**Product**
A three-jaw angular pneumatic gripper for a robot wrist or handling unit. Builders of packing and assembly cells need it to centre and hold round parts, from outside or inside, using their own fingers.

**Volume**
- 400 a year

**Performance**
- Each jaw swings 19 degrees, and all three move together
- 4.34 N m per jaw at 6 bar, both ways
- Lifts 6.6 kg (2.2 kg per jaw) at 6 bar, with padded fingers (friction 0.5) touching the work 50 mm from the pivots, and a factor of two
- Closes in 0.1 s, up to one cycle a second
- Backlash at the jaw tip: 0.1 mm at most
- Static load on any jaw: 10 N m, and 191 N along the gripper's axis
- Ten million cycles between services

**Size and mass**
- 170 mm long at most, mounting shank included
- Open jaws within a 145 mm circle
- 1.2 kg at most

**Supply and surroundings**
- Filtered air, 2 to 8 bar, from the host's 5/2 valve; G1/8 ports to ISO 228
- Indoors, 5 to 60 °C, near packed food: food-grade lubricant only

**Must fit**
- Robot plate: M20 x 1 shank, 25 mm long, for a DIN 981 nut and MB4 tab washer, tightened to 140 N m at most; spigot 30 f7, 3 mm high; 5 mm dowel on a 20 mm radius
- Fingers: jaw section 24 x 10 mm; M8 thread midway between two 5 mm dowels, 15 x 15 mm apart on a diagonal, the upper one nearer the axis
- Optional magnetoresistive switches, on an adapter held by a DIN 562 M8 square nut (13 x 4 mm)

**Shop and suppliers**
We have general machining, sheet metal, welding and assembly. Regular suppliers cast, forge, extrude, mould, sinter, heat-treat, grind and coat.

**Design reasoning**

**What the brief asks of the mechanism**

At 6 bar each jaw must give 4.34 N m, which is 87 N at 50 mm. Three such fingers at friction 0.5 hold 130 N, or 6.6 kg with a factor of two. The static case is harder on the parts: 10 N m on a jaw, possibly on all three, with 8 bar in the cylinder. Torque must be equal both ways, so a spring return is out.

**1. One spool piston drives three bell cranks**

- A piston with a rod and links is the usual answer. It needs a rod seal, three links and six link joints. A 12 mm rod also cuts the thrust on its side from 754 to 686 N at 6 bar.
- Instead, the piston is a spool with a seal at each end and a groove round its waist. Each jaw's tail passes through a window in the cylinder wall and ends in a round head in that groove. Both piston faces are full size, so thrust is equal both ways.
- The price is a waist that is open to the room through the windows. That suits a clean hall, not washdown.

**2. Bore 40 mm, lever 24 to 28 mm**

- The heads sit 24 mm inward of the pivots and 16 mm below them. Over the swing the lever runs from 23.9 mm (closed) to 27.9 mm (open).
- Need at the worst end: 4.34 N m / 23.9 mm = 182 N per head, 546 N in all. Available: 0.6 MPa x 1,257 mm² = 754 N. That leaves 28% for friction.
- A 32 mm bore gives 483 N. With the same share lost to friction the lever grows to about 37 mm. The pivots, with the blades over them, move out some 11 to 13 mm, and the open jaws reach beyond the 145 mm circle.
- The stroke is 8.7 mm. It swings the jaws from 0.5 degrees past upright to 18.6 degrees out. The half degree lets parallel fingers press on the work before the piston meets its stop.

**3. Seals that never cross a window**

- The windows are 24 mm high, or 27 mm with the scallops that ease their edges. With the stroke and a 1.8 mm seal lip, the seals must stand at least 27 + 8.7 + 1.8 = 37.5 mm apart. They stand 38.7 mm apart.
- In assembly the lower seal does have to pass the windows. A scallop 1.1 mm deep sinks each window's edge to a radius of 20.67 mm, against 20.55 mm for the free seal. Between the scallops the bore keeps its full size and guides the piston.

**4. A single body, bored from the jaw end**

- A body split at the rear would put a joint between the shank and the cylinder. The blind bore needs only one plug, at the jaw end.
- Material: 7075-T6, hard anodised. Nut torque of 140 N m gives about 140 / (0.2 x 0.020) = 35 kN, or 132 MPa at the 18.4 mm thread relief. With torsion this is about 165 MPa, a factor of three. 6061 would leave 1.7. A steel body alone would weigh more than the 1.2 kg allowed.
- Process: turned from bar, then milled on an indexing head and honed. At 400 a year a casting would still need nearly every working face machined.
- Three flats cut the 97 mm turned collar into lugs 25 mm wide. Each slot of 10.04 mm takes a jaw above and a switch below, with an undercut of 13.5 x 4.2 mm for the square nut.
- The upper port stands on a 5.5 mm pad. Drilled 11.1 mm deep from the flat itself, it would end at radius 16.9 mm, inside the bore.

**5. Steel jaws on plain pins**

- Jaws are 42CrMo4, milled from flat bar, hardened at tail and pivot, ground and nickel plated. The heads stay unplated.
- At 10 N m a head carries 10 / 0.0239 = 419 N. The neck is about 5 mm thick: 419 N x 8 mm / 44 mm³ = 76 MPa.
- Line contact of head on waist is about 320 MPa at 6 bar and 410 MPa at 10 N m. This is why the head is hardened and the piston is hard-anodised 7075.
- With 200 N from the finger at 50 mm and the axial 191 N, the pivot sees √((419 + 191)² + 200²) = 642 N: 642 / (8 x 10) = 8 MPa. The hardened pin runs directly in the ground bore, without a bush.
- Backlash: 0.015 mm at the head x 48.5 / 24 = 0.03 mm at the tip, plus up to 0.03 mm from 0.01 mm at the pin. To hold this, anodised waists are sorted by size and heads ground to suit.

**6. Stops, speed and sensing**

- The piston stops on the bore's floor and on a boss under the plug. A well in the floor and the narrow boss leave its faces open to air.
- Each port feeds through a 1.2 mm hole. Exhaust through it limits the piston to about 1.13 mm² x 200 m/s x 0.7 / 1,257 mm² = 0.126 m/s. There are no bumpers.
- A ring magnet beside the lower seal works the optional switches.

**Making**

- Body: turned in two holdings, milled, honed, hard anodised
- Piston: lands, grooves and waist turned in one holding, crown in a collet; hard anodised
- Plug: turned from 6061-T6, anodised
- Jaws: milled, hardened, ground to suit their slots and piston, plated
- Bought: three DIN 6325 pins 8 x 22, two piston seals 40 x 31 x 3, O-ring 41 x 1.78, DIN 472 ring for 45 mm, split ring magnet

There is no wiring or hose inside. The host's two air lines screw into the ports on one flat.

**Assembly and service**

1. Fit the lower seal, magnet and upper seal to the piston. Grease with H1 grease.
2. Slide the piston in from the jaw end until its waist faces the windows.
3. Feed each jaw from outside, tail first, into the slot it was ground for.
4. Push each pin through the near cheek and the jaw, and press it into the far cheek. Retaining compound locks it in the near one.
5. Fit the plug with its O-ring, then the snap ring.
6. Test for leaks, swing and play at 2 and 8 bar.

For service, a drift through the 6.5 mm hole in the far cheek drives each pin out.

**Check against the brief**

- Swing 19 degrees, all three together: one piston moves all three; 19.1 degrees at nominal sizes. To be tested on each gripper, since 0.1 mm of stroke is worth 0.2 degrees. General tolerances on the bore's floor, the piston's length and the plug's boss (0.3 + 0.3 + 0.1 mm) could take 1.5 degrees away, so these three need closer limits before release.
- 4.34 N m both ways: to be tested. Frictionless torque is 6.0 N m at the worst end; the estimate is 4.5 N m at friction 0.21.
- 6.6 kg: to be tested with the torque. Smooth metal fingers (friction 0.1) carry only 1.3 kg.
- Closing in 0.1 s, one cycle a second: to be tested. The stroke takes 0.07 s at the throttled speed, plus filling.
- Backlash 0.1 mm: to be tested in the swing, 0.06 mm at nominal fits. Sideways it is 0.08 mm at most. An open jaw's tip stands 31 mm beyond the 40 mm held in the slot, so jaws all ground to 9.96 mm, with up to 0.07 mm of play there, would give 0.07 x (1 + 2 x 31 / 40) = 0.18 mm. Each jaw's thickness, plating included, is therefore ground to suit its own anodised slot, 9.985 mm at nominal sizes, with 0.02 to 0.03 mm of play: 0.03 x (1 + 2 x 31 / 40) = 0.08 mm.
- 10 N m and 191 N: met. With all jaws forced outward at 8 bar, the plug sees up to 3 x 419 + 1,005 = 2.3 kN. The rim behind the ring groove is thinnest at the slots, 0.95 mm, and sees about 17.5 N/mm x 1.1 mm / 0.15 mm² + 18 MPa = 146 MPa, where 7075-T6 yields at about 500 MPa. The waist's 410 MPa of contact stays under 1.67 x 500 = 835 MPa.
- Ten million cycles: to be tested, above all the wear of the waist. Fatigue of the rim at the ring groove's sharp corner has yet to be worked out: at 8 bar each closing puts 0.8 x 1,590 = 1,272 N on the plug.
- Length 170 mm: met, 152 mm with the jaws leaning out.
- Circle 145 mm: met, 129 mm.
- Mass 1.2 kg: met as drawn, 1.1 kg; open with the check valves named below, until they are chosen and weighed.
- 2 to 8 bar: strength met, with about 0.8 x 22.5 / 2.2 = 8 MPa of hoop stress where a slot leaves the pressurised wall thinnest, at the plug's seat, against the same 500 MPa; running at 2 bar to be tested.
- 5 to 60 °C: to be tested.
- Food-grade lubricant: met, H1 grease throughout.
- Plate, ports and fingers: met, with a 25 mm M20 x 1 shank, a spigot of 29.97 mm (f7 allows 29.959 to 29.980) by 3 mm, and a 5 mm dowel hole at radius 20 mm; G1/8 threads; and 24 x 10 mm jaws with M8 midway between dowel holes 15 x 15 mm apart, the upper one nearer the axis.
- Switches: the nut fits; sensing is to be tested.

**Accepted trade-offs**

- A spare jaw must match its piston's size class and be ground to suit its slot.
- The switch nut slides in from the mounting end, so it goes in before the gripper is bolted on.

One hazard is not accepted, and holding the load against it is missed: grip is lost with the air, and a falling load of up to 6.6 kg can injure. Before release, each air line needs a pilot-operated check valve, greased with H1, right at its port, with a hand vent to free the jaws and empty the cylinder before service. Still to be worked out are a valve that clears the jaws and the robot's plate, its pilot line from the other air line, and a mass of 0.1 kg at most for the pair; how long the grip then lasts, and the closing time with the valves, have to be tested. The model lacks these valves and their hand vent.

design.py (build123d, millimetres) builds the pieces and their assembly, and ends with product, the parts list, where each made piece names the folder of its shop programs. Its other words: bodies: what moves as one, the first standing still; joins: how the copies of a body hold; joints: a tree, each at 0 in the pose drawn; flexible: thin and springy; stops: copies that meet at the end of a range; loops: pins that close a linkage; order: each copy with the way it comes from, and how far; show: about six seconds of the product at work; stands: false if it is held, hung or bolted down; mounted: what a wall, door or bench holds; along: threaded on before the wire is fixed; part_of: the larger machine; yearly: how many are made in a year; spec: the ratings, loads, sizes and flows of such a product; drives: what moves each axis; tools: tool points with their payload; tolerances: datums, sizes and fits that matter, by piece.

FILE: design.py
"""Three-jaw angular pneumatic gripper, 40 mm bore, double-acting.

A spool piston runs in a blind bore. The tails of three bell-crank jaws reach through windows into its waist.
Air under the piston opens the jaws; air between piston and plug closes them.
Bore, seals, waist, heads, slots and pivots run in H1 grease, which is renewed every ten million cycles.
"""
import math

from build123d import *


# Body: mounting end
SHANK_D, SHANK_PITCH, SHANK_CHAMFER = 20, 1, 1  # M20 x 1, for the DIN 981 nut that holds it in the robot's plate
RELIEF_D, RELIEF_W = 18.4, 2  # thread relief
SPIGOT_D, SPIGOT_H = 29.97, 3  # centring spigot 30 f7
FACE_Z = 28  # mounting face
KEYWAY_W, KEYWAY_DEPTH, KEYWAY_L = 5, 2, 21  # at the rear, for the tab of that nut's DIN 5406 MB4 washer
CLOCK_D, CLOCK_DEPTH, CLOCK_R = 5, 8, 20  # 5 H7 in the mounting face, for the ISO 8734 dowel that clocks the gripper
CLOCK_DRILL_D, CLOCK_DRILL_DEPTH = 4.8, 9
LEAD_IN, EDGE = 0.5, 0.3  # chamfers where a piece enters, and on other edges
TOOL_R = 0.5  # in turned inside corners

# Body: barrel, lugs and rim
BARREL_D, BARREL_CHAMFER = 60, 5
LUG_D, LUG_ROOT_Z, LUG_SLOPE, LUG_TOP_Z = 97, 74.5, 20, 123
ROOT_R, LUG_LOWER_R, LUG_UPPER_R, COVE_R = 4, 8, 12, 5
RIM_D, RIM_Z = 50, 129
FLAT = 28  # from the axis to each of the three flats
LUG_W = 25  # over both cheeks
SLOT_W, SLOT_FLOOR = 10.04, 24.7  # takes the jaw above and a sensor below; the anodising closes it by 0.03
# T-slot for the DIN 562 M8 square nut (13 x 4) of a sensor's adapter, which slides in from the mounting end
NUT_WAY_W, NUT_WAY_H, NUT_WAY_FLOOR, NUT_WAY_TOP_Z = 13.5, 4.2, 23.4, 66
JAWS, FIRST_JAW = 3, 90
JAW_ANGLES = [FIRST_JAW + k * 360 / JAWS for k in range(JAWS)]
FIRST_FLAT, CLOCK_ANGLE = FIRST_JAW + 180 / JAWS, FIRST_JAW + 180
PIVOT_R, PIVOT_Z = 39.5, 101.5
PIN_D, PIN_L, PIN_FIT = 8, 22, 0.01  # DIN 6325, drawn in the middle of m6: a light press in the far cheek, which is reamed to 8
PIN_ENTRY_D = 8.03  # the near cheek: the pin slips through without bending it, and retaining compound locks and seals it there
KNOCK_OUT_D = 6.5  # through the far cheek: its shoulder stops the pin, and a drift drives the pin out
PIN_DRILL_D, PIN_DEPTH, REAMER_SHORT = 7.8, (LUG_W + PIN_L) / 2, 0.5  # the reamer stops short of that shoulder

# Body: cylinder
BORE_D, FLOOR_Z = 40, 48  # blind bore, honed to Ra 0.2
RUN_OUT_D, RUN_OUT_W = 40.6, 2  # for the hone
WELL_D, WELL_Z = 30, 43  # the pilot drill's end, through which the lower port's air gets under the piston
WINDOW_Z, WINDOW_R = (76.5, 100.5), 3.2  # for the jaws' tails
# A ramped scallop sinks each window's edge below the free seal; the bore between the scallops guides the piston
SCALLOP_D, SCALLOP_DEPTH, SCALLOP_RAMP, SCALLOP_Z = 25, 1.1, 2, (WINDOW_Z[0] + 0.5, WINDOW_Z[1] - 0.5)
MOUTH_D, MOUTH_Z, RAMP = 41.6, 115, 1.5  # wider than the free seals, which pass the upper throttle here untouched
SEAT_D, SEAT_Z = 45, 118.5  # the plug's seat
RING_GROOVE_D, RING_GROOVE_W = 47.5, 1.9  # DIN 472 for a 45 bore: 1.85 H13 wide once it is anodised
RING_RAMP = (0.4, 0.7)  # on the groove's lower edge, for the plug's O-ring to pass

# Body: two G1/8 ports (ISO 228) on the first flat, which faces the rear
PORT_D, PORT_PITCH, PORT_DRILL_D = 9.728, 0.907, 8.8
PORT_THREAD_L, PORT_DEPTH = 7.4, 11.1  # full thread to ISO 16030, and the drilled depth
PORT_TAP_L = PORT_THREAD_L + 2.5 * PORT_PITCH  # with the tap's lead
PAD_D, PAD_H = 17, 5.5  # gives the upper port its depth outside the bore's wall
THROTTLE_D, THROTTLE_RISE, THROTTLE_DEPTH = 1.2, 3.5, 13.5  # holds the piston to about 0.12 m/s; above the port's axis
PORTS = {"open": (FLAT, 41), "close": (FLAT + PAD_H, 112.5)}  # from the axis to the sealing face, and height

# Piston
STROKE = 8.7
PISTON_D, PISTON_L = 39.9, 59.5  # the lands at its foot and on both sides of the waist guide it
WAIST_D, WAIST_W, WAIST_Z, WAIST_R = 12, 10.02, 37.3, 1  # the anodising closes it by 0.025
SEAL_GROOVE_D, SEAL_GROOVE_W, SEAL_GROOVE_Z = 31, 3.2, (15, 53.7)
MAGNET_GROOVE_D, MAGNET_GROOVE_W, MAGNET_GROOVE_Z = 31, 5.1, 8
POCKET_D, POCKET_DEPTH = 24, 25
CROWN_D = 39.6  # above the upper seal: stays clear of that seal's track

# Plug
PLUG_D, FLANGE_T = 44.92, 5
BOSS_D, BOSS_H = 28, 5
STOP_D, STOP_H = 16, SEAT_Z - (FLOOR_Z + STROKE + PISTON_L)  # ends the opening stroke
ORING_ID, ORING_CORD = 41, 1.78
ORING_GROOVE_D, ORING_GROOVE_W = 42.2, 2.4
ORING_GROOVE_Z = (FLANGE_T - ORING_GROOVE_W) / 2
RING_Z = SEAT_Z + FLANGE_T

# Jaw: x points away from the gripper's axis, y along the blade, and the pivot is the origin
# Each jaw's thickness, plating included, is ground to suit its own anodised slot, with 0.02 to 0.03 of play
JAW_W, JAW_T, JAW_L, JAW_BACK = 24, 9.985, 48.5, 10  # length and back are from the pivot
TIP_R = 0.8
HEEL, HEEL_R = (6.5, -21), 4
KNEE_Y, KNEE_R = (-9, -1), 10  # where the back steps in toward the heel
HEAD, HEAD_D = (-24, -16), 9.98  # ground, and left unplated; 0.015 of play in the anodised waist
NECK_R, NECK_ANGLES = 7, (60, -45)  # where the neck leaves the head, above and below
THROAT_SLOPE, SOLE_SLOPE = 15, 30  # clear of the window and the piston when open
JAW_BORE_D = 8.02  # ground; 0.01 of play on the pin, which with the head's gives under 0.1 at the tip
FINGER_Y, FINGER_THREAD, FINGER_PITCH = JAW_L - 12, 8, 1.25  # M8
DOWEL_D, DOWEL_STEP = 5, 15  # 5 H8, on a diagonal
FINGER_AT = (JAW_BACK - JAW_W / 2, FINGER_Y)
DOWELS_AT = [(FINGER_AT[0] + s * DOWEL_STEP / 2, FINGER_Y - s * DOWEL_STEP / 2) for s in (-1, 1)]
JAW_HOLES = [((0, 0), JAW_BORE_D), (FINGER_AT, FINGER_THREAD), *[(at, DOWEL_D) for at in DOWELS_AT]]
LEAN = 16

# Limits of the fits, plus or minus, before coating
SLOT_LIMIT, JAW_T_LIMIT = 0.015, 0.005  # a slot's width and walls; and a plated jaw, about 0.025 less than its own anodised slot
WAIST_LIMIT = 0.01  # on its width; anodised waists are gauged and sorted in steps of 0.01, and heads ground to suit within 0.004
PLUG_LIMIT = 0.02  # seat, flange and ring groove, which leave the snap ring its room

# Bought parts
PIN_LEAD, PIN_LEAD_ANGLE, PIN_END_R = 1.8, 15, 0.5
SEAL_W, SEAL_FREE_D, SEAL_BASE_H, SEAL_WEB, SEAL_LIP = 3, 41.1, 2, 1.2, 1.8
MAGNET_D, MAGNET_H, MAGNET_SPLIT = 39, 5, 0.5
RING_T, RING_B, RING_TIP_B = 1.75, 4.3, 2.6  # DIN 472 for a 45 bore
RING_LUG, RING_EYE_D, RING_EYE_ANGLE, RING_GAP = 6.2, 2.5, 27, 40  # its two ends
RING_TURN = 220  # where its gap lies


def polar(radius, angle, about=(0, 0)):
    return about[0] + radius * math.cos(math.radians(angle)), about[1] + radius * math.sin(math.radians(angle))


def round_corners(sketch, corners):
    """Rounds each corner (x, y, radius) of the sketch that is being built."""
    for x, y, radius in (c for c in corners if len(c) == 3):
        fillet(sketch.vertices().sort_by_distance((x, y, 0))[0], radius)


def half_section(corners):
    """Half the section of a turned piece, through corners (r, z) or (r, z, radius)."""
    with BuildSketch() as section:
        with BuildLine():
            Polyline([c[:2] for c in corners], close=True)
        make_face()
        round_corners(section, corners)
    return section.sketch


def groove_section(outer_d, root_d, z, width, root_r=0):
    """The section of an outside groove with broken edges, from z up."""
    r, root, blend = outer_d / 2, root_d / 2, (root_r,) if root_r else ()
    return half_section([(root, z, *blend), (r - EDGE, z), (r + EDGE, z - 2 * EDGE),
                         (r + EDGE, z + width + 2 * EDGE), (r - EDGE, z + width), (root, z + width, *blend)])


def radial_plane(angle, distance):
    """Faces outward at that angle round the axis; its y is the gripper's z."""
    return Plane(origin=(*polar(distance, angle), 0), x_dir=(*polar(1, angle + 90), 0), z_dir=(*polar(1, angle), 0))


def pivot_plane(angle):
    """The middle plane of the jaw at that angle: origin on the pivot, x outward, y up."""
    return Plane(origin=(*polar(PIVOT_R, angle), PIVOT_Z), x_dir=(*polar(1, angle), 0), z_dir=(*polar(1, angle - 90), 0))


def jaw_place(angle):
    return pivot_plane(angle).location * Rot(0, 0, -LEAN)


def head_centre(lean):
    """Radius and height of a jaw's head when the jaw leans out by that angle."""
    c, s = math.cos(math.radians(lean)), math.sin(math.radians(lean))
    return PIVOT_R + HEAD[0] * c + HEAD[1] * s, PIVOT_Z - HEAD[0] * s + HEAD[1] * c


def lean_at(piston_z):
    """How far the jaws lean out when the piston's foot is at that height."""
    return math.degrees(math.atan(HEAD[1] / HEAD[0]) + math.asin((piston_z + WAIST_Z - PIVOT_Z) / math.hypot(*HEAD)))


SHOULDER_Z = FACE_Z - SPIGOT_H
LUG_CORNER_Z = LUG_ROOT_Z + (LUG_D - BARREL_D) / 2 * math.tan(math.radians(LUG_SLOPE))
CREASE_R = (FLAT - LUG_W / 2 * math.sin(math.pi / JAWS)) / math.cos(math.pi / JAWS)  # where a cheek meets a flat
FLAT_W = 2 * math.sqrt(CREASE_R ** 2 + (LUG_W / 2) ** 2 - FLAT ** 2)  # from crease to crease
SCALLOP_OFFSET = (BORE_D - SCALLOP_D) / 2 + SCALLOP_DEPTH  # from the gripper's axis to a scallop's

BODY_OUTSIDE = [
    (SHANK_D / 2 - SHANK_CHAMFER, 0), (SHANK_D / 2, SHANK_CHAMFER), (SHANK_D / 2, SHOULDER_Z),
    (SPIGOT_D / 2 - LEAD_IN, SHOULDER_Z), (SPIGOT_D / 2, SHOULDER_Z + LEAD_IN), (SPIGOT_D / 2, FACE_Z, TOOL_R),
    (BARREL_D / 2 - BARREL_CHAMFER, FACE_Z), (BARREL_D / 2, FACE_Z + BARREL_CHAMFER), (BARREL_D / 2, LUG_ROOT_Z, ROOT_R),
    (LUG_D / 2, LUG_CORNER_Z, LUG_LOWER_R), (LUG_D / 2, LUG_TOP_Z, LUG_UPPER_R), (RIM_D / 2, LUG_TOP_Z, COVE_R),
    (RIM_D / 2, RIM_Z - EDGE), (RIM_D / 2 - EDGE, RIM_Z),
]
BODY_BORE = [
    (SEAT_D / 2 + LEAD_IN, RIM_Z), (SEAT_D / 2, RIM_Z - RAMP), (SEAT_D / 2, SEAT_Z, TOOL_R),
    (MOUTH_D / 2, SEAT_Z), (MOUTH_D / 2, MOUTH_Z), (BORE_D / 2, MOUTH_Z - RAMP), (BORE_D / 2, FLOOR_Z), (WELL_D / 2, FLOOR_Z),
]
SCALLOP = [
    (SCALLOP_D / 2 - 1.5 * SCALLOP_DEPTH, SCALLOP_Z[1] + 1.5 * SCALLOP_RAMP), (SCALLOP_D / 2, SCALLOP_Z[1]),
    (SCALLOP_D / 2, SCALLOP_Z[0]), (SCALLOP_D / 2 - 1.5 * SCALLOP_DEPTH, SCALLOP_Z[0] - 1.5 * SCALLOP_RAMP),
]
CROWN_Z = SEAL_GROOVE_Z[1] + SEAL_GROOVE_W / 2
PISTON_OUTSIDE = [
    (PISTON_D / 2 - LEAD_IN, 0), (PISTON_D / 2, RAMP), (PISTON_D / 2, CROWN_Z),
    (CROWN_D / 2, CROWN_Z), (CROWN_D / 2, PISTON_L - LEAD_IN), (CROWN_D / 2 - LEAD_IN, PISTON_L),
]
# root diameter, lower flank, width, and the root's radius if it has one
PISTON_GROOVES = [
    (MAGNET_GROOVE_D, MAGNET_GROOVE_Z, MAGNET_GROOVE_W), (SEAL_GROOVE_D, SEAL_GROOVE_Z[0], SEAL_GROOVE_W),
    (WAIST_D, WAIST_Z - WAIST_W / 2, WAIST_W, WAIST_R), (SEAL_GROOVE_D, SEAL_GROOVE_Z[1], SEAL_GROOVE_W),
]
PLUG_OUTSIDE = [
    (STOP_D / 2 - EDGE, -STOP_H), (STOP_D / 2, EDGE - STOP_H), (STOP_D / 2, 0, TOOL_R),
    (PLUG_D / 2 - LEAD_IN, 0), (PLUG_D / 2, LEAD_IN), (PLUG_D / 2, FLANGE_T - EDGE), (PLUG_D / 2 - EDGE, FLANGE_T),
    (BOSS_D / 2, FLANGE_T, TOOL_R), (BOSS_D / 2, FLANGE_T + BOSS_H - LEAD_IN), (BOSS_D / 2 - LEAD_IN, FLANGE_T + BOSS_H),
]


def make_body():
    with BuildPart() as body:
        # Turned blank with its bore
        with BuildSketch(Plane.XZ):
            add(half_section([(0, 0), *BODY_OUTSIDE, *BODY_BORE, (WELL_D / 2, WELL_Z), (0, WELL_Z)]))
            with Locations((0, FLOOR_Z)):
                Rectangle(RUN_OUT_D / 2, RUN_OUT_W, align=Align.MIN, mode=Mode.SUBTRACT)
            with Locations((RELIEF_D / 2, SHOULDER_Z - RELIEF_W)):
                Rectangle(SHANK_D, RELIEF_W, align=Align.MIN, mode=Mode.SUBTRACT)
            with Locations((0, RING_Z)):
                Rectangle(RING_GROOVE_D / 2, RING_GROOVE_W, align=Align.MIN, mode=Mode.SUBTRACT)
            with Locations((SEAT_D / 2, RING_Z)):
                Polygon((0, -RING_RAMP[1]), (RING_RAMP[0], 0), (0, 0), align=None, mode=Mode.SUBTRACT)
        revolve(axis=Axis.Z)

        # Three flats, each running out into the cheeks of two lugs
        with BuildSketch():
            with PolarLocations(0, JAWS, FIRST_FLAT):
                right, left = (FLAT, -FLAT_W / 2), (FLAT, FLAT_W / 2)
                Polygon(right, polar(LUG_D / 2, -180 / JAWS, right), polar(LUG_D / 2, 180 / JAWS, left), left, align=None)
        extrude(amount=RIM_Z, mode=Mode.SUBTRACT)

        for angle in JAW_ANGLES:
            floor = radial_plane(angle, SLOT_FLOOR)
            # Slot for jaw and sensor
            with BuildSketch(floor):
                with Locations((0, FACE_Z)):
                    Rectangle(SLOT_W, RIM_Z, align=(Align.CENTER, Align.MIN))
            extrude(amount=LUG_D / 2, mode=Mode.SUBTRACT)
            # T-slot for the sensor's nut
            with BuildSketch(radial_plane(angle, NUT_WAY_FLOOR)):
                SlotCenterPoint((0, FACE_Z), (0, NUT_WAY_TOP_Z), NUT_WAY_W)
            extrude(amount=NUT_WAY_H, mode=Mode.SUBTRACT)
            # Scallop in the bore
            centre = (*polar(SCALLOP_OFFSET, angle), 0)
            with BuildSketch(Plane(centre, x_dir=polar(-1, angle), z_dir=polar(1, angle + 90))):
                add(half_section([(0, SCALLOP[0][1]), *SCALLOP, (0, SCALLOP[-1][1])]))
            revolve(axis=Axis(centre, (0, 0, 1)), mode=Mode.SUBTRACT)
            # Window into the bore
            with BuildSketch(floor):
                with Locations((0, sum(WINDOW_Z) / 2)):
                    RectangleRounded(SLOT_W, WINDOW_Z[1] - WINDOW_Z[0], WINDOW_R)
            extrude(amount=-BORE_D / 4, mode=Mode.SUBTRACT)
            # Stepped pin hole through both cheeks
            with Locations(pivot_plane(angle).offset(LUG_W / 2)):
                CounterSinkHole(PIN_ENTRY_D / 2, PIN_ENTRY_D / 2 + EDGE, LUG_W / 2, 90)
                Hole(PIN_D / 2, PIN_DEPTH - REAMER_SHORT)
                Hole(PIN_DRILL_D / 2, PIN_DEPTH)
                Hole(KNOCK_OUT_D / 2, LUG_W + 1)

        # Pad for the upper port
        with BuildSketch(radial_plane(FIRST_FLAT, FLAT)):
            with Locations((0, PORTS["close"][1])):
                Circle(PAD_D / 2)
        pad = extrude(amount=PAD_H)
        chamfer(pad.faces().sort_by(Axis((0, 0, 0), polar(1, FIRST_FLAT)))[-1].edges(), EDGE)

        # Air ports, each with a throttle hole into its chamber
        for distance, height in PORTS.values():
            with Locations(radial_plane(FIRST_FLAT, distance)):
                with Locations((0, height)):
                    CounterSinkHole(PORT_D / 2, PORT_D / 2 + EDGE, PORT_TAP_L, 90)
                    Hole(PORT_DRILL_D / 2, PORT_DEPTH)
                with Locations((0, height + THROTTLE_RISE)):
                    Hole(THROTTLE_D / 2, THROTTLE_DEPTH)

        # Keyway in the shank, and dowel hole in the mounting face
        with BuildSketch(radial_plane(FIRST_FLAT, SHANK_D / 2)):
            SlotOverall(2 * KEYWAY_L, KEYWAY_W, rotation=90)
        extrude(amount=-KEYWAY_DEPTH, mode=Mode.SUBTRACT)
        with Locations(Plane((*polar(CLOCK_R, CLOCK_ANGLE), FACE_Z), z_dir=(0, 0, -1))):
            CounterSinkHole(CLOCK_D / 2, CLOCK_D / 2 + EDGE, CLOCK_DEPTH, 90)
            Hole(CLOCK_DRILL_D / 2, CLOCK_DRILL_DEPTH)
    return body.part


def make_piston():
    with BuildPart() as piston:
        with BuildSketch(Plane.XZ):
            add(half_section([(0, 0), *PISTON_OUTSIDE, (0, PISTON_L)]))
            for groove in PISTON_GROOVES:
                add(groove_section(PISTON_D, *groove), mode=Mode.SUBTRACT)
        revolve(axis=Axis.Z)
        Cylinder(POCKET_D / 2, POCKET_DEPTH, align=(Align.CENTER, Align.CENTER, Align.MIN), mode=Mode.SUBTRACT)
    return piston.part


def make_plug():
    with BuildPart() as plug:
        with BuildSketch(Plane.XZ):
            add(half_section([(0, -STOP_H), *PLUG_OUTSIDE, (0, FLANGE_T + BOSS_H)]))
            add(groove_section(PLUG_D, ORING_GROOVE_D, ORING_GROOVE_Z, ORING_GROOVE_W), mode=Mode.SUBTRACT)
        revolve(axis=Axis.Z)
    return plug.part


def jaw_outline(head_d=HEAD_D):
    """Blade, heel and tail. The neck is hollowed above and below, so that only the head touches the piston.

    The head is larger before it is ground."""
    front = JAW_BACK - JAW_W
    head_top, head_bottom = (polar(head_d / 2, a, HEAD) for a in NECK_ANGLES)
    above, below = (polar(head_d / 2 + NECK_R, a, HEAD) for a in NECK_ANGLES)
    throat, instep = polar(NECK_R, THROAT_SLOPE, above), polar(NECK_R, 90 - SOLE_SLOPE, below)
    chin = (front, throat[1] + (throat[0] - front) / math.tan(math.radians(THROAT_SLOPE)))
    sole = (instep[0] + (instep[1] - HEEL[1]) / math.tan(math.radians(SOLE_SLOPE)), HEEL[1])
    corners = [(*sole, HEEL_R), (*HEEL, HEEL_R), (HEEL[0], KNEE_Y[0], KNEE_R), (JAW_BACK, KNEE_Y[1], KNEE_R),
               (JAW_BACK, JAW_L, TIP_R), (front, JAW_L, TIP_R), (*chin, KNEE_R)]
    with BuildSketch() as outline:
        with BuildLine():
            Polyline(instep, *[c[:2] for c in corners], throat)
            RadiusArc(throat, head_top, NECK_R)
            ThreePointArc(head_top, polar(head_d / 2, 180, HEAD), head_bottom)
            RadiusArc(head_bottom, instep, NECK_R)
        make_face()
        round_corners(outline, corners)
    return outline.sketch


def make_jaw():
    with BuildPart() as jaw:
        extrude(jaw_outline(), amount=JAW_T / 2, both=True)
        chamfer(jaw.faces().filter_by(Plane.XY).edges(), EDGE)
        for at, d in JAW_HOLES:
            with Locations(at):
                Hole(d / 2)
        mouths = [wire.edge() for face in jaw.faces().filter_by(Plane.XY) for wire in face.inner_wires()]
        chamfer(mouths, EDGE)
    return jaw.part


def make_pin():
    with BuildPart() as pin:
        r, end = (PIN_D + PIN_FIT) / 2, PIN_L / 2
        tip = r - PIN_LEAD * math.tan(math.radians(PIN_LEAD_ANGLE))
        with BuildSketch(Plane.XZ):
            add(half_section([(0, -end), (tip, -end), (r, PIN_LEAD - end), (r, end, PIN_END_R), (0, end)]))
        revolve(axis=Axis.Z)
    return pin.part


def make_seal():
    """Double-acting piston seal, drawn free: a base that fills the groove, a web that gives, and a round lip."""
    with BuildPart() as seal:
        with BuildSketch(Plane.XZ):
            with Locations((SEAL_GROOVE_D / 2, 0)):
                Rectangle(SEAL_BASE_H, SEAL_W, align=(Align.MIN, Align.CENTER))
                Rectangle((SEAL_FREE_D - SEAL_GROOVE_D - SEAL_LIP) / 2, SEAL_WEB, align=(Align.MIN, Align.CENTER))
            with Locations(((SEAL_FREE_D - SEAL_LIP) / 2, 0)):
                Circle(SEAL_LIP / 2)
        revolve(axis=Axis.Z)
    return seal.part


def make_oring():
    """Drawn as stretched onto the groove's root."""
    with BuildPart() as oring:
        Torus((ORING_GROOVE_D + ORING_CORD) / 2, ORING_CORD / 2)
    return oring.part


def make_magnet():
    """A split ring of rubber-bonded ferrite, which opens to go over the piston."""
    with BuildPart() as magnet:
        with BuildSketch():
            Circle(MAGNET_D / 2)
            Circle(MAGNET_GROOVE_D / 2, mode=Mode.SUBTRACT)
            Rectangle(MAGNET_D, MAGNET_SPLIT, align=(Align.MIN, Align.CENTER), mode=Mode.SUBTRACT)
        extrude(amount=MAGNET_H)
    return magnet.part


def make_snap_ring():
    """As it lies in its groove, with the gap toward +x."""
    outer = RING_GROOVE_D / 2
    with BuildPart() as ring:
        with BuildSketch():
            Circle(outer)
            with Locations(((RING_B - RING_TIP_B) / 2, 0)):
                Circle(outer - (RING_B + RING_TIP_B) / 2, mode=Mode.SUBTRACT)
            eyes = [polar(outer - RING_LUG + RING_EYE_D, s * RING_EYE_ANGLE) for s in (-1, 1)]
            with Locations(eyes):
                Circle(RING_EYE_D)
                Circle(RING_EYE_D / 2, mode=Mode.SUBTRACT)
            Polygon((0, 0), polar(2 * outer, -RING_GAP / 2), polar(2 * outer, RING_GAP / 2), align=None, mode=Mode.SUBTRACT)
        extrude(amount=RING_T)
    return ring.part


HEAD_R, HEAD_Z = head_centre(LEAN)
PISTON_Z = HEAD_Z - WAIST_Z

if __name__ == "__main__":
    jaw, pin, seal = make_jaw(), make_pin(), make_seal()
    assembly = Compound(children=[
        Location() * make_body(),  # Body-1
        Pos(0, 0, PISTON_Z) * make_piston(),  # Piston-1
        *[Pos(0, 0, PISTON_Z + z + SEAL_GROOVE_W / 2) * seal for z in SEAL_GROOVE_Z],  # Piston seal
        Pos(0, 0, PISTON_Z + MAGNET_GROOVE_Z) * make_magnet(),  # Magnet-1
        *[jaw_place(a) * jaw for a in JAW_ANGLES],  # Jaw
        *[pivot_plane(a).location * pin for a in JAW_ANGLES],  # Pivot pin
        Pos(0, 0, SEAT_Z) * make_plug(),  # Plug-1
        Pos(0, 0, SEAT_Z + FLANGE_T / 2) * make_oring(),  # Plug seal-1
        Pos(0, 0, RING_Z) * Rot(0, 0, RING_TURN) * make_snap_ring(),  # Snap ring-1
    ])

# Drive: 6 bar on the 40 mm piston gives 754 N, and 8 bar 1005 N, before the seals' drag.
# On levers of 24 to 28 mm that is the rated 4.34 N m or more at each jaw, both ways, with friction up to 0.21.
# Supply: filtered air at 2 to 8 bar from the host's 5/2 valve, to the lower port to open and the upper one to close.
# There are no electrics inside: the magnet works optional switches in the slots, and the host's safety valve is the stop.
THRUST, PEAK_THRUST = (round(bar / 10 * math.pi * BORE_D ** 2 / 4) for bar in (6, 8))
CLOSING_TIME, JAW_TORQUE = 0.1, 4.34
SHUT, OPEN = FLOOR_Z - PISTON_Z, FLOOR_Z + STROKE - PISTON_Z
JAW_RANGE = [lean_at(FLOOR_Z) - LEAN, lean_at(FLOOR_Z + STROKE) - LEAN]
NUMBERED = list(enumerate(JAW_ANGLES, 1))


def tangent(angle):
    return [*polar(1, angle + 90), 0]


def on_jaw(angle, x, y):
    return list((jaw_place(angle) * Pos(x, y)).position)


def in_port(name, depth):
    distance, height = PORTS[name]
    return [*polar(distance - depth, FIRST_FLAT), height]


def slot_wall(angle, side):
    return list((pivot_plane(angle).location * Pos(0, PIN_D, side * SLOT_W / 2)).position)


product = {
    "name": "Three-jaw angular pneumatic gripper",
    "yearly": 400,
    "pieces": {
        "Body": {"folder": "body", "material": "aluminium 7075-T6", "finish": "#55565a aluminium"},  # hard anodised
        "Piston": {"folder": "piston", "material": "aluminium 7075-T6", "finish": "#a02028 aluminium"},  # hard anodised and dyed
        "Plug": {"folder": "plug", "material": "aluminium 6061-T6", "finish": "#e8323c aluminium"},  # anodised and dyed
        "Jaw": {"folder": "jaw", "material": "alloy steel 42CrMo4", "finish": "#d4d6da steel"},  # nickel plated
        "Pivot pin": {"bought": f"DIN 6325 hardened dowel pin {PIN_D} x {PIN_L}", "material": "steel", "finish": "steel"},
        "Piston seal": {"bought": "pneumatic piston seal 40 x 31 x 3, NBR", "material": "rubber NBR", "finish": "black rubber"},
        "Plug seal": {"bought": f"O-ring {ORING_ID} x {ORING_CORD}, NBR", "material": "rubber NBR", "finish": "black rubber"},
        "Magnet": {"bought": "split ring magnet 39 x 31 x 5, rubber-bonded ferrite", "material": "rubber NBR", "finish": "black rubber", "grams": 8},
        "Snap ring": {"bought": "DIN 472 internal circlip 45 x 1.75", "material": "spring steel", "finish": "blackened steel", "flexible": True},
    },
    "bodies": {
        "body": ["Body-1"],
        "piston": ["Piston-1", "Piston seal-1", "Piston seal-2", "Magnet-1"],
        **{f"jaw {n}": [f"Jaw-{n}"] for n, a in NUMBERED},
    },
    "joins": [[f"Pivot pin-{n}", "Body-1", how] for n, a in NUMBERED for how in ("press", "glue")],
    "joints": [
        {"name": "piston", "type": "slide", "on": "body", "moves": "piston", "at": [0, 0, HEAD_Z], "axis": [0, 0, 1], "range": [SHUT, OPEN]},
        *[{"name": f"jaw {n}", "type": "hinge", "on": "body", "moves": f"jaw {n}", "at": [*polar(PIVOT_R, a), PIVOT_Z], "axis": tangent(a), "range": JAW_RANGE}
          for n, a in NUMBERED],
    ],
    "loops": [{"between": ["piston", f"jaw {n}"], "type": "slot", "at": [*polar(HEAD_R, a), HEAD_Z], "axis": tangent(a), "along": [*polar(1, a), 0]}
              for n, a in NUMBERED],
    "stops": [
        {"joint": "piston", "at": SHUT, "between": ["Piston-1", "Body-1"]},
        {"joint": "piston", "at": OPEN, "between": ["Piston-1", "Plug-1"]},
    ],
    "drives": [{"joint": "piston", "by": ["Body-1", "Piston-1"], "rated": THRUST, "peak": PEAK_THRUST, "speed": STROKE / CLOSING_TIME, "brake": False}],
    "tools": [{"on": f"Jaw-{n}", "at": on_jaw(a, JAW_BACK - JAW_W, JAW_L), "payload_kg": 2.2} for n, a in NUMBERED],
    "order": [
        {"put": ["Body-1"]},
        {"group": "spool", "steps": [
            {"put": ["Piston-1"]},
            {"put": ["Piston seal-1"], "from": [0, 0, -1], "travel": 25},
            {"put": ["Magnet-1"], "from": [0, 0, -1], "travel": 15},
            {"put": ["Piston seal-2"], "from": [0, 0, 1], "travel": 15},
        ]},
        {"put": ["@spool"], "from": [0, 0, 1], "travel": 80},
        *[step for n, a in NUMBERED for step in (
            {"put": [f"Jaw-{n}"], "from": [*polar(1, a), 0], "travel": 45},
            {"put": [f"Pivot pin-{n}"], "from": [*polar(1, a - 90), 0], "travel": 28},
        )],
        {"group": "lid", "steps": [{"put": ["Plug-1"]}, {"put": ["Plug seal-1"], "from": [0, 0, -1], "travel": 10}]},
        {"put": ["@lid"], "from": [0, 0, 1], "travel": 40},
        {"put": ["Snap ring-1"], "from": [0, 0, 1], "travel": 30},
    ],
    "show": [
        {"move": {"piston": SHUT}, "seconds": 1.2},
        {"move": {"piston": SHUT}, "seconds": 0.6},
        {"move": {"piston": OPEN}, "seconds": 1.2},
        {"move": {"piston": SHUT}, "seconds": 0.8},
        {"move": {"piston": SHUT}, "seconds": 0.8},
        {"move": {"piston": 0}, "seconds": 1.2},
    ],
    "tolerances": {
        "Body": {"general": "ISO 2768-mK", "features": [
            *[{"at": slot_wall(a, side), "place": SLOT_LIMIT} for a in JAW_ANGLES for side in (-1, 1)],
            {"at": [(MOUTH_D + SEAT_D) / 4, 0, SEAT_Z], "place": PLUG_LIMIT},
            {"at": [(SEAT_D + RING_GROOVE_D) / 4, 0, RING_Z + RING_GROOVE_W], "place": PLUG_LIMIT},
        ]},
        "Piston": {"general": "ISO 2768-mK", "features": [{"at": [HEAD_R, 0, WAIST_Z + WAIST_W / 2], "place": WAIST_LIMIT}]},
        "Plug": {"general": "ISO 2768-mK", "features": [{"at": [(BOSS_D + PLUG_D) / 4, 0, FLANGE_T], "place": PLUG_LIMIT}]},
        "Jaw": {"general": "ISO 2768-mK", "features": [{"at": [0, PIN_D, JAW_T / 2], "place": JAW_T_LIMIT}]},
    },
    "stands": False,
    "mounted": ["Body-1"],  # by shank and spigot; the slotted nut comes loose with the gripper and is not drawn
    "part_of": "robot arm",
    "spec": {
        "grams": 1095,
        "mates": [["Body-1", "M20x1"], ["Body-1", "G1/8"], ["Jaw-1", "M8"]],
        "work": [{"drive": "piston", "by": "fluid", "out": "jaw 1", "travel": 19, "newtons": JAW_TORQUE * 1000, "rated": THRUST}],
        "loads": [{"in": "Body-1", "bar": 8}, {"joint": "jaw 1", "newton_metres": 10},
                  {"on": "Jaw-1", "newtons": 191, "way": [0, 0, 1], "at": on_jaw(FIRST_JAW, *FINGER_AT)}],
        "flows": [
            {"of": "air", "bar": 8, "in": in_port("open", 2), "out": [0, 0, FLOOR_Z + 1], "bore": THROTTLE_D},
            {"of": "air", "bar": 8, "in": in_port("close", 2), "out": [(STOP_D + BORE_D) / 4, 0, SEAT_Z - STOP_H / 2], "bore": THROTTLE_D},
        ],
    },
}
